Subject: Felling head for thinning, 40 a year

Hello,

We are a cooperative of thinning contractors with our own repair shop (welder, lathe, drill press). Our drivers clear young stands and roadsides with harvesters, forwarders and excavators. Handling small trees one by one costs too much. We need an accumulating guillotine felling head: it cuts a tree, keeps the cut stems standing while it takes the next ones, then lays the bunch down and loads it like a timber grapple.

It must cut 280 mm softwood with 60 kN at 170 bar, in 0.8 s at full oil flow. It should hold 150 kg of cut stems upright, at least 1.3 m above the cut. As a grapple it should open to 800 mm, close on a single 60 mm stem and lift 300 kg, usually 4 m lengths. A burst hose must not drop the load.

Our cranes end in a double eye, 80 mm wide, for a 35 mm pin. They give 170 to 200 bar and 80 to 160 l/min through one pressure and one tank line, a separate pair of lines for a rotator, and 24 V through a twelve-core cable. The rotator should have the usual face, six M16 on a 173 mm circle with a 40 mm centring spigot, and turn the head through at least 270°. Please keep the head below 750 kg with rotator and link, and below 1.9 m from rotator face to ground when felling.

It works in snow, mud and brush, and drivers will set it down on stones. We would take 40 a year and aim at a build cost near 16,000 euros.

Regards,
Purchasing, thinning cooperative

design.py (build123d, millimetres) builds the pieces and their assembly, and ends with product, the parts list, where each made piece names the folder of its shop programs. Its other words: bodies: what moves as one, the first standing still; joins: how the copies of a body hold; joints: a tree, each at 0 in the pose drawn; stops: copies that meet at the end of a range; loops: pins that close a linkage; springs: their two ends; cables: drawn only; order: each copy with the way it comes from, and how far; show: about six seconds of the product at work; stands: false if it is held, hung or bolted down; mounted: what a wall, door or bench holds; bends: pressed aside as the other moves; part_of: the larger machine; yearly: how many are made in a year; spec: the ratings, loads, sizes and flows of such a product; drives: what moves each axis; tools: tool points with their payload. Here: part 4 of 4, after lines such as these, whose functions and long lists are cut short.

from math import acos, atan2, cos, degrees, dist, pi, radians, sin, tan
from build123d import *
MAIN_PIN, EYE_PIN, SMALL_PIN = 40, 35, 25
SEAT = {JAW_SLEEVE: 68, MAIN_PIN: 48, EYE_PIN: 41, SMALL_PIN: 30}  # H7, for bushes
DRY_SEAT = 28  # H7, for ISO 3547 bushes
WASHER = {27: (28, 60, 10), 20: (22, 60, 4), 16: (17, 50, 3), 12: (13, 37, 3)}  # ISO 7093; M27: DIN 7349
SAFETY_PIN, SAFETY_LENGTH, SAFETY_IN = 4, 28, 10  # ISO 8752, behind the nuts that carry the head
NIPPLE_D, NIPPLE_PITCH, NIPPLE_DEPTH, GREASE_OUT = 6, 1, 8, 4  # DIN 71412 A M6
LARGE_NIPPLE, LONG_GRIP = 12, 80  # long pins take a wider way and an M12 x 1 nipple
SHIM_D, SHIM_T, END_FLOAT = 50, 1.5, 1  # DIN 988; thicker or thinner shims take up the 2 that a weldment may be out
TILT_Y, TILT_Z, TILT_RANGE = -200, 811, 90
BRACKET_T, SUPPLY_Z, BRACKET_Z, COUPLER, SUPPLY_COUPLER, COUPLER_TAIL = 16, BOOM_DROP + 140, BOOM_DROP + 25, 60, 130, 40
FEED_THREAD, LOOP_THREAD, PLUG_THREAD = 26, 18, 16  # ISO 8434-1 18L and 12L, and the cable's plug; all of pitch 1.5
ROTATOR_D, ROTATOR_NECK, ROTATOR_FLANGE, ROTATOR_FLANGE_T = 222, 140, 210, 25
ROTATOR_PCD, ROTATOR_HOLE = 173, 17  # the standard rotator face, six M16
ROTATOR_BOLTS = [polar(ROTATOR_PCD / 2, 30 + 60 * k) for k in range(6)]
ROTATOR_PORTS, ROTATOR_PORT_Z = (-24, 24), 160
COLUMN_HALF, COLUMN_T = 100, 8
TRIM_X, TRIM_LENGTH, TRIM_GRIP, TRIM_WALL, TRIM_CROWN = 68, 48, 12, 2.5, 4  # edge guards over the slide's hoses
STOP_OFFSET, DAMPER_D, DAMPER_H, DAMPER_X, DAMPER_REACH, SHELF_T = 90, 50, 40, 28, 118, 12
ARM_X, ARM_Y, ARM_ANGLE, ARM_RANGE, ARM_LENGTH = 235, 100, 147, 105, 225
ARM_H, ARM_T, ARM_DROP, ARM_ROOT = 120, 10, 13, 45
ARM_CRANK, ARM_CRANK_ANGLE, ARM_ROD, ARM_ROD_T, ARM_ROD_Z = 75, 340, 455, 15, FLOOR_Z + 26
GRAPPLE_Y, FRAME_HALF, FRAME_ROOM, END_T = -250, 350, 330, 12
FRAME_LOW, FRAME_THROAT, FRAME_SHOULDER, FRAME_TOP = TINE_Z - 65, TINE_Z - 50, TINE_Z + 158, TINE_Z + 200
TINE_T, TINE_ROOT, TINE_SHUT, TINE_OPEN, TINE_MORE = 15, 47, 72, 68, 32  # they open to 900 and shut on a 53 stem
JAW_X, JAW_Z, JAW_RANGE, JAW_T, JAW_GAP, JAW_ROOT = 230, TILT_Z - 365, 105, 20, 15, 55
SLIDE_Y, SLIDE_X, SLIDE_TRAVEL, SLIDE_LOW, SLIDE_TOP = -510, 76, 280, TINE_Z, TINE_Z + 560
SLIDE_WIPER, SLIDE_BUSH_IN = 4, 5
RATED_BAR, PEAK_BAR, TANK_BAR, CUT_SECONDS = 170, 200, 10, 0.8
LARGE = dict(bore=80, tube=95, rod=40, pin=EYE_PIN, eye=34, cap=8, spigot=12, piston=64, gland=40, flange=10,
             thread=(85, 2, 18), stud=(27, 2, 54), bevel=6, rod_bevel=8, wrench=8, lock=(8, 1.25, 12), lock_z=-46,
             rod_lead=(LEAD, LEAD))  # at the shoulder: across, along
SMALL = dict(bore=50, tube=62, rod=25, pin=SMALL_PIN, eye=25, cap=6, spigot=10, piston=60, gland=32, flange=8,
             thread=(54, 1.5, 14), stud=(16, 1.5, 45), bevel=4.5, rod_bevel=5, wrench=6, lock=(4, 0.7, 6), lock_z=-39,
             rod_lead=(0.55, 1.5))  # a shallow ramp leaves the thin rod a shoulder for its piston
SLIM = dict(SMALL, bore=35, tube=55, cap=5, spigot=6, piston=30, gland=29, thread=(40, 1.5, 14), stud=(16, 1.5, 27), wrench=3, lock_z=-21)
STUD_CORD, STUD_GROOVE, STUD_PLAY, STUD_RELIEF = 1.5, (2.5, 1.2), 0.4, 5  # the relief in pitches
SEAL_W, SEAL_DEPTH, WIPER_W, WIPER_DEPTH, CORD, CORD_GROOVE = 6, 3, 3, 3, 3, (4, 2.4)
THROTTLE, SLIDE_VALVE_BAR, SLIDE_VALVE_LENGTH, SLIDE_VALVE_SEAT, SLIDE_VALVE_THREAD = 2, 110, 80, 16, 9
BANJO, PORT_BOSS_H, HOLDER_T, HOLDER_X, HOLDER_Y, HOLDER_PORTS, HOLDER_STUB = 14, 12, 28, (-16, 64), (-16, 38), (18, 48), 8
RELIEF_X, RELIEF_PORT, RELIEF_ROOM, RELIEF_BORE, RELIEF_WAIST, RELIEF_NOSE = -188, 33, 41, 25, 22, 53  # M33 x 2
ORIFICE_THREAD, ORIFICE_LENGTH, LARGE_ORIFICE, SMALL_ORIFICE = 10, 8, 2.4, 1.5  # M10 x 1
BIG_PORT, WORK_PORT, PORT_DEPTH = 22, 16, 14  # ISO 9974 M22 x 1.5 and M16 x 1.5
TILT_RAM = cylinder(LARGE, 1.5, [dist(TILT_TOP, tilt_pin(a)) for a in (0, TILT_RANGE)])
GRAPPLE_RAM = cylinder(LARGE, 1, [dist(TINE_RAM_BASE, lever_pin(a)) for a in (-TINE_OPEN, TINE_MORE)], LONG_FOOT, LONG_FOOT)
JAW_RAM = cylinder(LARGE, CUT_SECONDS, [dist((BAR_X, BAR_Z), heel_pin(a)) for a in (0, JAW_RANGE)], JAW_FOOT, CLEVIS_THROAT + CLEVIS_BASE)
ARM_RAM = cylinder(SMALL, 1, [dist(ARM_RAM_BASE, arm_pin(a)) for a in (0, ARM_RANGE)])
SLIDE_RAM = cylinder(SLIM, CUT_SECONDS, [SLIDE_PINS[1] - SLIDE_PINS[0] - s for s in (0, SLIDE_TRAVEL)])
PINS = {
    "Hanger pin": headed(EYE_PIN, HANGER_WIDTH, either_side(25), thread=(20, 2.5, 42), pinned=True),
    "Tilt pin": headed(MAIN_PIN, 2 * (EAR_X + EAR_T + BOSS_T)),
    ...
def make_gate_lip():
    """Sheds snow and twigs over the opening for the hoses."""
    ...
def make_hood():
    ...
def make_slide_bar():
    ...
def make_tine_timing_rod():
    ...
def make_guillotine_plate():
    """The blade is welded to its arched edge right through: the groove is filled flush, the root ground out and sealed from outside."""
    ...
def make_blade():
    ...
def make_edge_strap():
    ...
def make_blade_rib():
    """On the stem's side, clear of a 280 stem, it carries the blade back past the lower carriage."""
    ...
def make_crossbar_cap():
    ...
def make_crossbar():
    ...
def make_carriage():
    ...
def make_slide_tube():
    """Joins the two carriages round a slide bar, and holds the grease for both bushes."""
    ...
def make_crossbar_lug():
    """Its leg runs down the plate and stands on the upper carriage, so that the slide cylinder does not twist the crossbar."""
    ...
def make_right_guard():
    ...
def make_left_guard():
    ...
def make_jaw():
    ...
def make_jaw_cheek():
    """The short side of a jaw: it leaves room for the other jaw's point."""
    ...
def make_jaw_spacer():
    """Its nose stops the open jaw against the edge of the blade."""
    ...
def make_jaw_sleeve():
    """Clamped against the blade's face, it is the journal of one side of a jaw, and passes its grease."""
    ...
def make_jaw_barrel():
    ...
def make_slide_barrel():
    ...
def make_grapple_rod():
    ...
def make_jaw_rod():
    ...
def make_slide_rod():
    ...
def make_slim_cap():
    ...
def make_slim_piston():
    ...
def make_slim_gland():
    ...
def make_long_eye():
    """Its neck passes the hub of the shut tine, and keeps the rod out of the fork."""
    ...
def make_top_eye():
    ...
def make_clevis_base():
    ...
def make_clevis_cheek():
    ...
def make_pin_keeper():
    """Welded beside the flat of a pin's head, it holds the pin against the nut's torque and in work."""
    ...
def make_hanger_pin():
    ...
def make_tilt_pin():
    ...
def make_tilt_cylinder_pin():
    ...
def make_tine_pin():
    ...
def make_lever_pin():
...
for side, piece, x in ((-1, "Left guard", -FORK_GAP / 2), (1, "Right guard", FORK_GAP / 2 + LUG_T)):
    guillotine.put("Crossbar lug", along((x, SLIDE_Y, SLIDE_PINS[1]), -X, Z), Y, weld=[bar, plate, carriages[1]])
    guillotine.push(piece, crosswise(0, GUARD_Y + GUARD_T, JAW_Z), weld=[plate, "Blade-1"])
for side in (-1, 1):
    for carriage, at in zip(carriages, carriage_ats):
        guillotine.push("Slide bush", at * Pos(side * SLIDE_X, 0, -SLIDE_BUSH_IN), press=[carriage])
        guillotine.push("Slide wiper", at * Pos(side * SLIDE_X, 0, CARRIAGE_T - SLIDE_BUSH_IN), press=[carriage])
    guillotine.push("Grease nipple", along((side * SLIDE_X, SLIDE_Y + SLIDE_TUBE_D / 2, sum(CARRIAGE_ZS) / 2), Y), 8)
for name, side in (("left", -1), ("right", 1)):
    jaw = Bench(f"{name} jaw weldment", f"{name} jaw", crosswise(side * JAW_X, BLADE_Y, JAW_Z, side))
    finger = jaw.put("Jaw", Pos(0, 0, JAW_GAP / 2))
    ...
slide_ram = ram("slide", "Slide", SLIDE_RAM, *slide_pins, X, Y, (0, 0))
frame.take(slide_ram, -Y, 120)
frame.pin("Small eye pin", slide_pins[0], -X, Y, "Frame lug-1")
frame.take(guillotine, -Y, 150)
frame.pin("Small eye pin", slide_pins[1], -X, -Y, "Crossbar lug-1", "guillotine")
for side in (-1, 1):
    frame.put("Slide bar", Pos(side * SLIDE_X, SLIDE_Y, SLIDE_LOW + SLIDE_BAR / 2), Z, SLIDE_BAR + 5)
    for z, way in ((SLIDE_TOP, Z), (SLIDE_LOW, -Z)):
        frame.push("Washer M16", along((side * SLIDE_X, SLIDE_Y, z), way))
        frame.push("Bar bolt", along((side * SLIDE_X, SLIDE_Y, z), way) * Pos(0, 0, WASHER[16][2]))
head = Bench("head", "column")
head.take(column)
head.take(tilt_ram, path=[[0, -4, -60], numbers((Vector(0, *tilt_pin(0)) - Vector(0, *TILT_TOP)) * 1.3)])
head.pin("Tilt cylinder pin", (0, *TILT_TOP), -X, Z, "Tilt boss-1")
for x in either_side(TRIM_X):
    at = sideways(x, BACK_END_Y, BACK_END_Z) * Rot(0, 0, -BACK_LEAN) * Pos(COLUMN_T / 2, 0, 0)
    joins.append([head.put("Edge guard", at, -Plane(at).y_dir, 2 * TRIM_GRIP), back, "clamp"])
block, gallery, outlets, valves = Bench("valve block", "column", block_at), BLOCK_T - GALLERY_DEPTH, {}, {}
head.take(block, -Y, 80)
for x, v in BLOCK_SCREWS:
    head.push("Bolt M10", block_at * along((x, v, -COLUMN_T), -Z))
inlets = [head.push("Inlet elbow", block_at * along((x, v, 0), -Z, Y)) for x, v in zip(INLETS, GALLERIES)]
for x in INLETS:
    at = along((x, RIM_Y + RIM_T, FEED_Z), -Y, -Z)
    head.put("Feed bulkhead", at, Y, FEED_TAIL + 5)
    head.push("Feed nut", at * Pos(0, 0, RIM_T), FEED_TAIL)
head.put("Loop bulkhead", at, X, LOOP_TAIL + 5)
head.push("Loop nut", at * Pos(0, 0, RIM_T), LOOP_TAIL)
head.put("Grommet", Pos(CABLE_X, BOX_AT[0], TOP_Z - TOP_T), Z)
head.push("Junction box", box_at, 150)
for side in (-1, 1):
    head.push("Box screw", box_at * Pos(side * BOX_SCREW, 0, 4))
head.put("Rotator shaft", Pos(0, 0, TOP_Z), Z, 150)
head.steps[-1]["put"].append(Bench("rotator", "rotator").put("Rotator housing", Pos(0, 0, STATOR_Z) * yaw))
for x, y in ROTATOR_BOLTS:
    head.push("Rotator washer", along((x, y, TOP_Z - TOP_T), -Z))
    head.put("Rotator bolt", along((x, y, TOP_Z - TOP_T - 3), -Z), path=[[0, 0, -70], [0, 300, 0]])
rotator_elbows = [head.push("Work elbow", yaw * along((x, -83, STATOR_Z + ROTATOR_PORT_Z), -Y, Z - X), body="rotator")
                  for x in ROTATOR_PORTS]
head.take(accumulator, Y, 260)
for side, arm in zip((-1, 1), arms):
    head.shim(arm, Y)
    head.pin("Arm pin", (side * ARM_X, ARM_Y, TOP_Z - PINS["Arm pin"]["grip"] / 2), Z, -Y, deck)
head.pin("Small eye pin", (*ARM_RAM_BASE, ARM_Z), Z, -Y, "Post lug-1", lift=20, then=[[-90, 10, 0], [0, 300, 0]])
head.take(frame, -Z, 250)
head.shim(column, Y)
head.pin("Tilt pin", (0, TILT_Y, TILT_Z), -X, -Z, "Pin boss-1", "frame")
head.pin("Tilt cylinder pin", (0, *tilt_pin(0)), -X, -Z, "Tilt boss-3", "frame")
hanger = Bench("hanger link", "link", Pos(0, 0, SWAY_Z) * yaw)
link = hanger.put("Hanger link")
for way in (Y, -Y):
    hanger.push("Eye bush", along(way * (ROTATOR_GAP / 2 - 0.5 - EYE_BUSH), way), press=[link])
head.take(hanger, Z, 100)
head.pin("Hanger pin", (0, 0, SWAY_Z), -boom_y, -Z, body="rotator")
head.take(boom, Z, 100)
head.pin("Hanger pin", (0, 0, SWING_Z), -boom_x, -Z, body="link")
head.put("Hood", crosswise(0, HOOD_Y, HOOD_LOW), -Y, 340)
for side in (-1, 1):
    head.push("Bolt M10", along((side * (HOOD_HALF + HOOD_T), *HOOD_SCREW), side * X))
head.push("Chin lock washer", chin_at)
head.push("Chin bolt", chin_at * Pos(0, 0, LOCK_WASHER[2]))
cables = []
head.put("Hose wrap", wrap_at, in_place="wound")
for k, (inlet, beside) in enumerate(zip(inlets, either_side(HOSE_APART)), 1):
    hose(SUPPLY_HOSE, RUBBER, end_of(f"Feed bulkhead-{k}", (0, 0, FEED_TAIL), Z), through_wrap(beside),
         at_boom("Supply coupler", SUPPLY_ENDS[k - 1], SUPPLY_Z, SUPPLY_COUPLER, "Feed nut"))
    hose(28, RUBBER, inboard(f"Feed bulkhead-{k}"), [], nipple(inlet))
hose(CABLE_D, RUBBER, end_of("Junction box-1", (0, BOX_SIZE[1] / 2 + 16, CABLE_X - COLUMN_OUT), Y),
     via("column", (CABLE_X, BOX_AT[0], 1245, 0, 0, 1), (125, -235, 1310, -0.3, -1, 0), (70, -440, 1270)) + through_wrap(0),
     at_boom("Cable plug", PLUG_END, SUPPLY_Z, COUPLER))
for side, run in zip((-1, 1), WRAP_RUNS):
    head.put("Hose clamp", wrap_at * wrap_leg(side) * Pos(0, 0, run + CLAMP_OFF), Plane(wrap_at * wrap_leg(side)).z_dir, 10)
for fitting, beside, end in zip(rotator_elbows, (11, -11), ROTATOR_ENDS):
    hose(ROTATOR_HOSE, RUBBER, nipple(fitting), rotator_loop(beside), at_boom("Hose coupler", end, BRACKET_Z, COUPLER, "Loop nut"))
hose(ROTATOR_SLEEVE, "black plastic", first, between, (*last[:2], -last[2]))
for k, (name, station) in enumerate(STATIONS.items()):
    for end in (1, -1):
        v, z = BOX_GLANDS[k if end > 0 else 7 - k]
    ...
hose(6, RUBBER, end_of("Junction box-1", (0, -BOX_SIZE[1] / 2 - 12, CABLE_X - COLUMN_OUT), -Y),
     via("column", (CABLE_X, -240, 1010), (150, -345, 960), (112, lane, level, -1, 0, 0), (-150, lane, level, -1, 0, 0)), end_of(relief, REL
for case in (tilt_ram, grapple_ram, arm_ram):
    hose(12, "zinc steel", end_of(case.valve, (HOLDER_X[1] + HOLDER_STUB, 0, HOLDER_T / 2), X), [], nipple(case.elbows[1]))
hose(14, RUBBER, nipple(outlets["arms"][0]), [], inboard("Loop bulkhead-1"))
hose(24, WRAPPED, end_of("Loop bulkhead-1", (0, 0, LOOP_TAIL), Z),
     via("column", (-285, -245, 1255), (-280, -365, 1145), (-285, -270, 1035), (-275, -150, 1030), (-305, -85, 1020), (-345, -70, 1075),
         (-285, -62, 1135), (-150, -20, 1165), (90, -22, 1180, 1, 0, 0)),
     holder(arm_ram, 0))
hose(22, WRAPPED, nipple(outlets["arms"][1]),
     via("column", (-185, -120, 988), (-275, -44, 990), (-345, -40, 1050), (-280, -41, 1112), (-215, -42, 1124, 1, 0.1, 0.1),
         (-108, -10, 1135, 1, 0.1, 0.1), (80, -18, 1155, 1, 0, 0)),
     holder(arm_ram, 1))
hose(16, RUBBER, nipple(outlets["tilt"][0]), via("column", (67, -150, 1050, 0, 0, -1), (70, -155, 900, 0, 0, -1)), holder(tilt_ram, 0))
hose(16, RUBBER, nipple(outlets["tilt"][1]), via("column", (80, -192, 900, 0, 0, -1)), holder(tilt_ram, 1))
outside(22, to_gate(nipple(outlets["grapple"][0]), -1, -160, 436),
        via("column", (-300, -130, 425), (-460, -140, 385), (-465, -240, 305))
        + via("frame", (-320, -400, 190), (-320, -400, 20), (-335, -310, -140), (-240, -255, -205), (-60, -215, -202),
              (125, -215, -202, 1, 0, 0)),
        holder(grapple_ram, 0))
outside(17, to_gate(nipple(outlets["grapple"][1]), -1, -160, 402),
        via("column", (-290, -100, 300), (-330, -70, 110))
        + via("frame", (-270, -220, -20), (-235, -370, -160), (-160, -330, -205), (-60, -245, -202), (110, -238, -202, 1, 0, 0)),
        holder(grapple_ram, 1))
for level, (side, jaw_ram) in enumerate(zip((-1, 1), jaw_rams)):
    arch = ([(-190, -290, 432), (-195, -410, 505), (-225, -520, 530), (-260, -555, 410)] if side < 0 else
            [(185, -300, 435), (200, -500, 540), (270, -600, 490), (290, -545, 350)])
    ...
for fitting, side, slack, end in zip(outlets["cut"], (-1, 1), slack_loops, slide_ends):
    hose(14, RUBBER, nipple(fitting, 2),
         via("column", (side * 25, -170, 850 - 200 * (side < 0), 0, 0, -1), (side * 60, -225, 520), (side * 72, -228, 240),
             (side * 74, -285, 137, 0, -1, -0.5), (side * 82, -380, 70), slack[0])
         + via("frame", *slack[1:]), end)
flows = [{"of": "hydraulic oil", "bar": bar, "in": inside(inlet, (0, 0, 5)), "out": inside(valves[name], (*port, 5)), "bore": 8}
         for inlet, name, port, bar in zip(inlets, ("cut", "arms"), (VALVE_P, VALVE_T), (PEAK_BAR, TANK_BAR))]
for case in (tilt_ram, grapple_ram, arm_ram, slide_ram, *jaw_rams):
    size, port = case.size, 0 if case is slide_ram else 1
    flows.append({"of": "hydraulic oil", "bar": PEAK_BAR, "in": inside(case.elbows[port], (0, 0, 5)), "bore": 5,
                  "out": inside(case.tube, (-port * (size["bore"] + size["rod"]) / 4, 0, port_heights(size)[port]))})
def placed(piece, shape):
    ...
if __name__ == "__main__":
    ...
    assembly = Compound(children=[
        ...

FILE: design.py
        *placed("Long eye", make_long_eye()),  # Long eye
        *placed("Grapple rod", make_grapple_rod()),  # Grapple rod
        *placed("Tine timing rod", make_tine_timing_rod()),  # Tine timing rod
        *placed("Eye pin", make_eye_pin()),  # Eye pin
        *placed("Washer M20", make_washer_m20()),  # Washer M20
        *placed("Locknut M20", make_locknut_m20()),  # Locknut M20
        *placed("Tine pin", make_tine_pin()),  # Tine pin
        *placed("Lever pin", make_lever_pin()),  # Lever pin
        *placed("Large nipple", make_large_nipple()),  # Large nipple
        *placed("Guillotine plate", make_guillotine_plate()),  # Guillotine plate
        *placed("Blade", make_blade()),  # Blade
        *placed("Crossbar cap", make_crossbar_cap()),  # Crossbar cap
        *placed("Edge strap", make_edge_strap()),  # Edge strap
        *placed("Crossbar", make_crossbar()),  # Crossbar
        *placed("Carriage", make_carriage()),  # Carriage
        *placed("Crossbar lug", make_crossbar_lug()),  # Crossbar lug
        *placed("Left guard", make_left_guard()),  # Left guard
        *placed("Right guard", make_right_guard()),  # Right guard
        *placed("Slide bush", make_slide_bush()),  # Slide bush
        *placed("Jaw", make_jaw()),  # Jaw
        *placed("Jaw spacer", make_jaw_spacer()),  # Jaw spacer
        *placed("Jaw cheek", make_jaw_cheek()),  # Jaw cheek
        *placed("Jaw bush", make_jaw_bush()),  # Jaw bush
        *placed("Jaw barrel", make_jaw_barrel()),  # Jaw barrel
        *placed("Top eye", make_top_eye()),  # Top eye
        *placed("Jaw rod", make_jaw_rod()),  # Jaw rod
        *placed("Clevis base", make_clevis_base()),  # Clevis base
        *placed("Clevis cheek", make_clevis_cheek()),  # Clevis cheek
        *placed("Heel pin", make_heel_pin()),  # Heel pin
        *placed("Jaw pin", make_jaw_pin()),  # Jaw pin
        *placed("Slide barrel", make_slide_barrel()),  # Slide barrel
        *placed("Slim cap", make_slim_cap()),  # Slim cap
        *placed("Slim gland", make_slim_gland()),  # Slim gland
        *placed("Slim O ring", make_slim_o_ring()),  # Slim O ring
        *placed("Slim piston", make_slim_piston()),  # Slim piston
        *placed("Slim piston seal", make_slim_piston_seal()),  # Slim piston seal
        *placed("Slide rod", make_slide_rod()),  # Slide rod
        *placed("Slide bar", make_slide_bar()),  # Slide bar
        *placed("Washer M16", make_washer_m16()),  # Washer M16
        *placed("Bar bolt", make_bar_bolt()),  # Bar bolt
        *placed("Tilt cylinder pin", make_tilt_cylinder_pin()),  # Tilt cylinder pin
        *placed("Manifold", make_manifold()),  # Manifold
        *placed("Port plug", make_port_plug()),  # Port plug
        *placed("Relief valve", make_relief_valve()),  # Relief valve
        *placed("Work elbow", make_work_elbow()),  # Work elbow
        *placed("Solenoid valve", make_solenoid_valve()),  # Solenoid valve
        *placed("Valve screw", make_valve_screw()),  # Valve screw
        *placed("Triple elbow", make_triple_elbow()),  # Triple elbow
        *placed("Bolt M10", make_bolt_m10()),  # Bolt M10
        *placed("Inlet elbow", make_inlet_elbow()),  # Inlet elbow
        *placed("Feed bulkhead", make_feed_bulkhead()),  # Feed bulkhead
        *placed("Feed nut", make_feed_nut()),  # Feed nut
        *placed("Loop bulkhead", make_loop_bulkhead()),  # Loop bulkhead
        *placed("Loop nut", make_loop_nut()),  # Loop nut
        *placed("Grommet", make_grommet()),  # Grommet
        *placed("Edge guard", make_edge_guard()),  # Edge guard
        *placed("Junction box", make_junction_box()),  # Junction box
        *placed("Box screw", make_box_screw()),  # Box screw
        *placed("Rotator shaft", make_rotator_shaft()),  # Rotator shaft
        *placed("Rotator housing", make_rotator_housing()),  # Rotator housing
        *placed("Rotator washer", make_rotator_washer()),  # Rotator washer
        *placed("Rotator bolt", make_rotator_bolt()),  # Rotator bolt
        *placed("Arm pin", make_arm_pin()),  # Arm pin
        *placed("Tilt pin", make_tilt_pin()),  # Tilt pin
        *placed("Hanger link", make_hanger_link()),  # Hanger link
        *placed("Hanger pin", make_hanger_pin()),  # Hanger pin
        *placed("Hood", make_hood()),  # Hood
        *placed("Chin lock washer", make_chin_lock_washer()),  # Chin lock washer
        *placed("Chin bolt", make_chin_bolt()),  # Chin bolt
        *placed("Hose wrap", make_hose_wrap()),  # Hose wrap
        *placed("Hose coupler", make_hose_coupler()),  # Hose coupler
        *placed("Cable plug", make_cable_plug()),  # Cable plug
        *placed("Gate lip", make_gate_lip()),  # Gate lip
        *placed("Pin keeper", make_pin_keeper()),  # Pin keeper
        *placed("Shim", make_shim()),  # Shim
        *placed("Port boss", make_port_boss()),  # Port boss
        *placed("Holding valve", make_holding_valve()),  # Holding valve
        *placed("Banjo bolt", make_banjo_bolt()),  # Banjo bolt
        *placed("Large set screw", make_large_set_screw()),  # Large set screw
        *placed("Small set screw", make_small_set_screw()),  # Small set screw
        *placed("Blade rib", make_blade_rib()),  # Blade rib
        *placed("Slide tube", make_slide_tube()),  # Slide tube
        *placed("Slide wiper", make_slide_wiper()),  # Slide wiper
        *placed("Jaw sleeve", make_jaw_sleeve()),  # Jaw sleeve
        *placed("Washer M27", make_washer_m27()),  # Washer M27
        *placed("Locknut M27", make_locknut_m27()),  # Locknut M27
        *placed("Cut valve", make_cut_valve()),  # Cut valve
        *placed("Large orifice", make_large_orifice()),  # Large orifice
        *placed("Small orifice", make_small_orifice()),  # Small orifice
        *placed("Safety pin", make_safety_pin()),  # Safety pin
        *placed("Supply coupler", make_supply_coupler()),  # Supply coupler
        *placed("Valve elbow", make_valve_elbow()),  # Valve elbow
        *placed("Slide valve", make_slide_valve()),  # Slide valve
        *placed("Long elbow", make_long_elbow()),  # Long elbow
        *placed("Hose clamp", make_hose_clamp()),  # Hose clamp
        *placed("Jaw elbow", make_jaw_elbow()),  # Jaw elbow
    ])

RED, BLACK, YELLOW, ZINC = "#c81e1e paint", "#1b1c20 paint", "#e0a818 paint", "zinc steel"
S355, WEAR = "structural steel S355", "wear steel 450 HB"


def made(names, material, finish, **more):
    return {name: {"folder": name.lower().replace(" ", "_"), "material": material, "finish": finish, **more} for name in names.split(", ")}


def bought(name, finish=ZINC, material="steel", **more):
    return {"bought": name, "finish": finish, "material": material, **more}


def thread(male, d, pitch, start, end):
    start, end = ((0, 0, p) if isinstance(p, (int, float)) else p for p in (start, end))
    return {"male": male, "d": d, "pitch": pitch, "from": numbers(start), "to": numbers(end)}


def dry_bush(length):
    return bought(f"lined wrapped bush ISO 3547 {SMALL_PIN}x{DRY_SEAT}x{length}", "bronze", "phosphor bronze")


pieces = {
    **made("Column side, Column front, Column back, Tilt hub, Tilt boss, Damper shelf, Damper gusset, Top plate, Floor plate, "
           "Floor lip, Crest, Rim, Post, Nut cup, Hood standoff, Chin bracket, Arm hub, Arm plate, Arm web, Arm lever, Arm crank, "
           "Tip stop, Spring anchor, Spring peg, Tip hub, Frame end, Frame skirt, Stem spur, Tilt ear, Stop plate, "
           "Pin boss, Slide bridge, Frame lug, Tine strip, Tine brace, Tine lever, Guillotine plate, Blade rib, Slide tube, "
           "Edge strap, Crossbar cap, Crossbar, Carriage, Crossbar lug, Gate lip, Pin keeper, Jaw cheek, Jaw spacer, Post lug, "
           "Frame beam, Beam lug, Beam flange, Frame front, Frame rib, Post bar, Column tube, Ear tube, Boss web", S355, RED),
    **made("Tine hub", "steel C45", RED),
    **made("Flanged bush, Slide bush, Small eye bush", "phosphor bronze", "bronze"),
    **made("Jaw bush, Jaw sleeve, Eye bush", "case-hardening steel 16MnCr5", "steel"),

    **made("Stem rest, Arm tip, Arm timing rod, Tine timing rod, Outer tine, Inner tine, Jaw, Left guard, Right guard", WEAR, RED),
    **made("Blade", WEAR, "blackened steel"),
    **made("Boom tip, Boom shield, Boom eye, Supply bracket, Rotator bracket", S355, BLACK),  # the crane maker's
    **made("Hood", "mild steel S235", RED),
    **made("Large cap, Small cap, Slim cap, Large eye, Small eye, Long eye, Top eye, Clevis base, Clevis cheek", S355, BLACK),
    **made(", ".join([*PINS, "Tip pin"]), "alloy steel 42CrMo4", ZINC),
    **made("Tilt pin, Tine pin, Tilt cylinder pin, Arm pin", "alloy steel 42CrMo4", RED),
    **made("Slide bar", "hardened shaft steel", "chrome"),
    **made("Manifold", "steel C45", ZINC),
    **made("Tip spring", "spring steel", "blackened steel"),
    "Rotator housing": bought("rotator, hydraulic vane motor 10 t 3 kNm 250 bar", BLACK, grams=32000,
                              threads=[thread(False, WORK_PORT, 1.5, (x, -83, ROTATOR_PORT_Z), (x, PORT_DEPTH - 83, ROTATOR_PORT_Z))
                                       for x in ROTATOR_PORTS]),
    "Rotator shaft": bought("rotator, hydraulic vane motor 10 t 3 kNm 250 bar", BLACK, grams=18000,
                            threads=[thread(False, 16, 2, (x, y, 0), (x, y, ROTATOR_FLANGE_T)) for x, y in ROTATOR_BOLTS]),
    "Hanger link": bought("rotator link 80/35 x 73/35", BLACK),
    "Solenoid valve": bought("4/3 solenoid valve ISO 4401-05, centre P shut and A, B to T, 160 l/min 24 V 32 W", "#2a4f8f paint", grams=5200),
    "Cut valve": bought("4/3 solenoid valve ISO 4401-05 closed centre 160 l/min 24 V 32 W", "#2a4f8f paint", grams=5200),
    "Relief valve": bought("relief valve cartridge M33x2 230 l/min set to 200 bar, with normally open solenoid vent 24 V 32 W",
                           threads=[thread(True, RELIEF_PORT, 2, 0, -PORT_DEPTH)]),
    "Holding valve": bought("dual counterbalance valve, banjo mounted, 40 l/min, pilot ratio 4.5, set to 230 bar"),
    "Banjo bolt": bought("banjo bolt DIN 7643 M14x1.5 with bonded seals", threads=[thread(True, BANJO, 1.5, -HOLDER_T + 3, -BANJO_LENGTH)]),
    "Port boss": bought("weld-on port boss M14x1.5", threads=[thread(False, BANJO, 1.5, PORT_BOSS_H, 2)]),
    **{name: bought(f"orifice screw M10x1 with coned nose, bore {d}", threads=[thread(True, ORIFICE_THREAD, 1, 0, -ORIFICE_LENGTH)])
       for name, d in (("Large orifice", LARGE_ORIFICE), ("Small orifice", SMALL_ORIFICE))},
    "Port plug": bought("sealing plug DIN 908 M22x1.5", threads=[thread(True, BIG_PORT, 1.5, 0, -12)]),
    "Weld elbow": bought("weld-on elbow ISO 8434-1 12L"),
    "Jaw elbow": bought("wide-bore weld-on elbow ISO 8434-1 12L"),
    "Long elbow": bought("long weld-on elbow ISO 8434-1 12L"),
    "Valve elbow": bought("weld-on elbow ISO 8434-1 12L, without nut",
                          threads=[thread(True, LOOP_THREAD, 1.5, *((x, 0, WELD_ELBOW_H) for x in (SLIDE_VALVE_SEAT, VALVE_ELBOW_REACH)))]),
    "Slide valve": bought(f"in-line relief valve 12L with swivel nut, 60 l/min, set to {SLIDE_VALVE_BAR} bar, bypass orifice {THROTTLE}",
                          threads=[thread(False, LOOP_THREAD, 1.5, 0, SLIDE_VALVE_THREAD)]),
    "Work elbow": bought("stud elbow ISO 8434-1 12L M16x1.5", threads=[thread(True, WORK_PORT, 1.5, 0, -12)]),
    "Triple elbow": bought("three-way stud branch ISO 8434-1 15L 15L 10L M22x1.5", threads=[thread(True, BIG_PORT, 1.5, 0, -12)]),
    "Inlet elbow": bought("stud elbow ISO 8434-1 18L M22x1.5", threads=[thread(True, BIG_PORT, 1.5, 0, -9)]),
    "Feed bulkhead": bought("bulkhead elbow ISO 8434-1 18L", threads=[thread(True, FEED_THREAD, 1.5, 0, FEED_TAIL)]),
    "Loop bulkhead": bought("bulkhead elbow ISO 8434-1 12L", threads=[thread(True, LOOP_THREAD, 1.5, 0, LOOP_TAIL)]),
    "Feed nut": bought("bulkhead nut M26x1.5", threads=[thread(False, FEED_THREAD, 1.5, 0, 10)]),
    "Loop nut": bought("bulkhead nut M18x1.5", threads=[thread(False, LOOP_THREAD, 1.5, 0, 8)]),
    "Hose coupler": bought("hydraulic quick coupler ISO 16028 size 10, bulkhead 12L",
                           threads=[thread(True, LOOP_THREAD, 1.5, COUPLER, COUPLER + COUPLER_TAIL)]),
    "Supply coupler": bought("hydraulic quick coupler ISO 16028 size 19, bulkhead 18L",
                             threads=[thread(True, FEED_THREAD, 1.5, SUPPLY_COUPLER, SUPPLY_COUPLER + COUPLER_TAIL)]),
    "Hose clamp": bought("hose bundle clamp 30-12-30", "#e8c414 plastic", "PP"),
    "Hose wrap": bought("spiral hose guard 75", "#e8c414 plastic", "HDPE", flexible=True),
    "Cable plug": bought("12-pole cable plug IP67 24 V 10 A", "black plastic", "PA6",
                         threads=[thread(True, PLUG_THREAD, 1.5, COUPLER, COUPLER + BRACKET_T + 8)]),
    "Junction box": bought("terminal box 12-pole IP67 with cable glands", "grey plastic", "PC", grams=350),
    "Grommet": bought("cable grommet 16 x 24", "black rubber", "rubber EPDM"),
    "Edge guard": bought(f"edge guard clip, PVC on a steel core, for {COLUMN_T} mm plate, {TRIM_LENGTH} long", "black plastic", "PVC"),
    "Damper": bought("rubber buffer 50 x 40 M10x12", "black rubber", "rubber NR", threads=[thread(True, 10, 1.5, 0, -SHELF_T)]),
    "Grease nipple": bought("grease nipple DIN 71412 A M6", threads=[thread(True, NIPPLE_D, NIPPLE_PITCH, 0, -5)]),
    "Large nipple": bought("grease nipple DIN 71412 A M12x1", threads=[thread(True, LARGE_NIPPLE, NIPPLE_PITCH, 0, -5)]),
    "Cross pin": bought("spring pin ISO 8752 8x45", "blackened steel"),
    "Safety pin": bought(f"spring pin ISO 8752 {SAFETY_PIN}x{SAFETY_LENGTH}", "blackened steel"),
    "Shim": bought(f"shim ring DIN 988 {MAIN_PIN}x{SHIM_D}x{SHIM_T}", "steel"),
    "Slide wiper": bought(f"polyurethane wiper {MAIN_PIN}x{SEAT[MAIN_PIN]}x{SLIDE_WIPER}", "black rubber", "TPU"),
    "Large set screw": {"bought": "ISO4026 M8x12"},
    "Small set screw": {"bought": "ISO4026 M4x6"},
    "Crank bush": dry_bush(ARM_ROD_T),
    "Tip bush": dry_bush(ARM_T),
    **{f"Washer M{size}": bought(f"large washer ISO 7093 M{size}") for size in WASHER},
    "Washer M27": bought("thick washer DIN 7349 M27", "blackened steel"),
    "Locknut M27": bought("locknut DIN 985 M27x2 class 8", "blackened steel", threads=[thread(False, 27, 2, 0, 22)]),
    "Locknut M20": {"bought": "ISO7040 M20"},
    "Locknut M12": {"bought": "ISO7040 M12"},
    "Rotator bolt": {"bought": "ISO4017 M16x45"},
    "Rotator washer": {"bought": "ISO7089 M16"},
    "Bar bolt": {"bought": "ISO4017 M16x30"},
    "Bolt M10": {"bought": "ISO4017 M10x20"},
    "Chin bolt": {"bought": "ISO4017 M8x16"},
    "Chin lock washer": bought("wedge locking washer pair DIN 25201 M8, wide"),
    "Valve screw": {"bought": "ISO4762 M6x40"},
    "Box screw": {"bought": "ISO4762 M6x12"},
}
for kind, size in (("Tilt", TILT_RAM), ("Grapple", GRAPPLE_RAM), ("Jaw", JAW_RAM), ("Arm", ARM_RAM), ("Slide", SLIDE_RAM)):
    pieces |= made(f"{kind} barrel", S355, YELLOW if kind == "Grapple" else BLACK,
                   threads=[thread(False, *size["thread"][:2], size["barrel"], size["barrel"] - size["thread"][2])])
    pieces |= made(f"{kind} rod", S355, "chrome",
                   threads=[thread(True, *size["stud"][:2], -3 * size["stud"][1], -size["stud"][2])])
for word, size in (("Large", LARGE), ("Small", SMALL), ("Slim", SLIM)):
    pieces |= made(f"{word} gland", "ductile iron", BLACK, threads=[thread(True, *size["thread"][:2], -4, -size["thread"][2])])
    pieces |= {f"{word} piston seal": bought(f"polyurethane piston seal {size['bore']}", "blue rubber", "TPU"),
               f"{word} rod seal": bought(f"polyurethane rod seal {size['rod']}", "blue rubber", "TPU"),
               f"{word} wiper": bought(f"polyurethane wiper seal {size['rod']}", "black rubber", "TPU"),
               f"{word} stud ring": {"bought": f"ORING {size['stud'][0]}x{STUD_CORD}"},
               f"{word} O ring": {"bought": f"ORING {size['bore'] - 5}x{CORD}"}}
    pieces |= made(f"{word} piston", "ductile iron", "cast iron",
                   threads=[thread(False, *size["stud"][:2], -STUD_RELIEF * size["stud"][1], -size["piston"])])

# One felling cycle: open and tilt up, grip, cut, gather the stem, open the guillotine, tip the bunch down.
# Each step: rotate, tilt, grapple, share of the cut, accumulate, seconds
CYCLE = [(45, TILT_RANGE, -TINE_OPEN, 0, 0, 1.5), (45, TILT_RANGE, 20, 0, 0, 0.9), (45, TILT_RANGE, 20, 1, 0, CUT_SECONDS),
         (45, TILT_RANGE, 20, 1, 85, 0.9), (20, TILT_RANGE, 20, 0, 85, CUT_SECONDS), (0, 0, 0, 0, 0, 1.5)]
show = [{"move": {"rotate": turn, "tilt": tilt, "grapple": grip, "left jaw": cut * JAW_RANGE,
                  "right jaw": cut * JAW_RANGE, "slide": cut * SLIDE_TRAVEL, "accumulate": gather}, "seconds": seconds}
        for turn, tilt, grip, cut, gather, seconds in CYCLE]

product = {
    "name": "Accumulating guillotine felling head",
    "yearly": 40,
    "part_of": "forestry crane",
    "stands": False,
    "mounted": [boom_tube],
    "pieces": {name: piece for name, piece in pieces.items() if name in places},
    "bodies": bodies,
    "joins": joins,
    "joints": joints,
    "stops": stops,
    "loops": loops,
    "springs": springs,
    "bends": [[f"Damper-{k}", stop_plate] for k in (1, 2)],
    # Rated at 170 bar, peak at 200 bar; each cylinder turns its hinge through a loop
    "drives": [{"joint": "rotate", "by": ["Rotator housing-1", "Rotator shaft-1"], "rated": 2000, "peak": 2400, "speed": 120}, *drives],
    "tools": [{"on": "Frame end-1", "at": [0, GRAPPLE_Y, FRAME_THROAT - 140], "payload_kg": 300}],
    "cables": cables,
    "order": head.steps,
    "show": show,
    "spec": {
        "grams": 680000,
        "volts": 24,
        "flows": flows,
        # What each cylinder gives at rated pressure on its shortest lever, less friction and dead weight, in N mm
        "work": [{"drive": drive["joint"], "by": "fluid", "out": out, "travel": travel, "newtons": moment, "rated": drive["rated"]}
                 for out, travel, moment in (("tilt", TILT_RANGE, 3.2e6), ("accumulate", ARM_RANGE, 0.6e6),
                                             ("grapple", TINE_OPEN + TINE_MORE, 2.2e6),
                                             ("left jaw", JAW_RANGE, 2.7e6), ("right jaw", JAW_RANGE, 2.7e6))
                 for drive in drives if drive["joint"] == f"{out} stroke"],
        "mates": [["Top plate-1", f"PCD {ROTATOR_PCD}"]],
    },
}
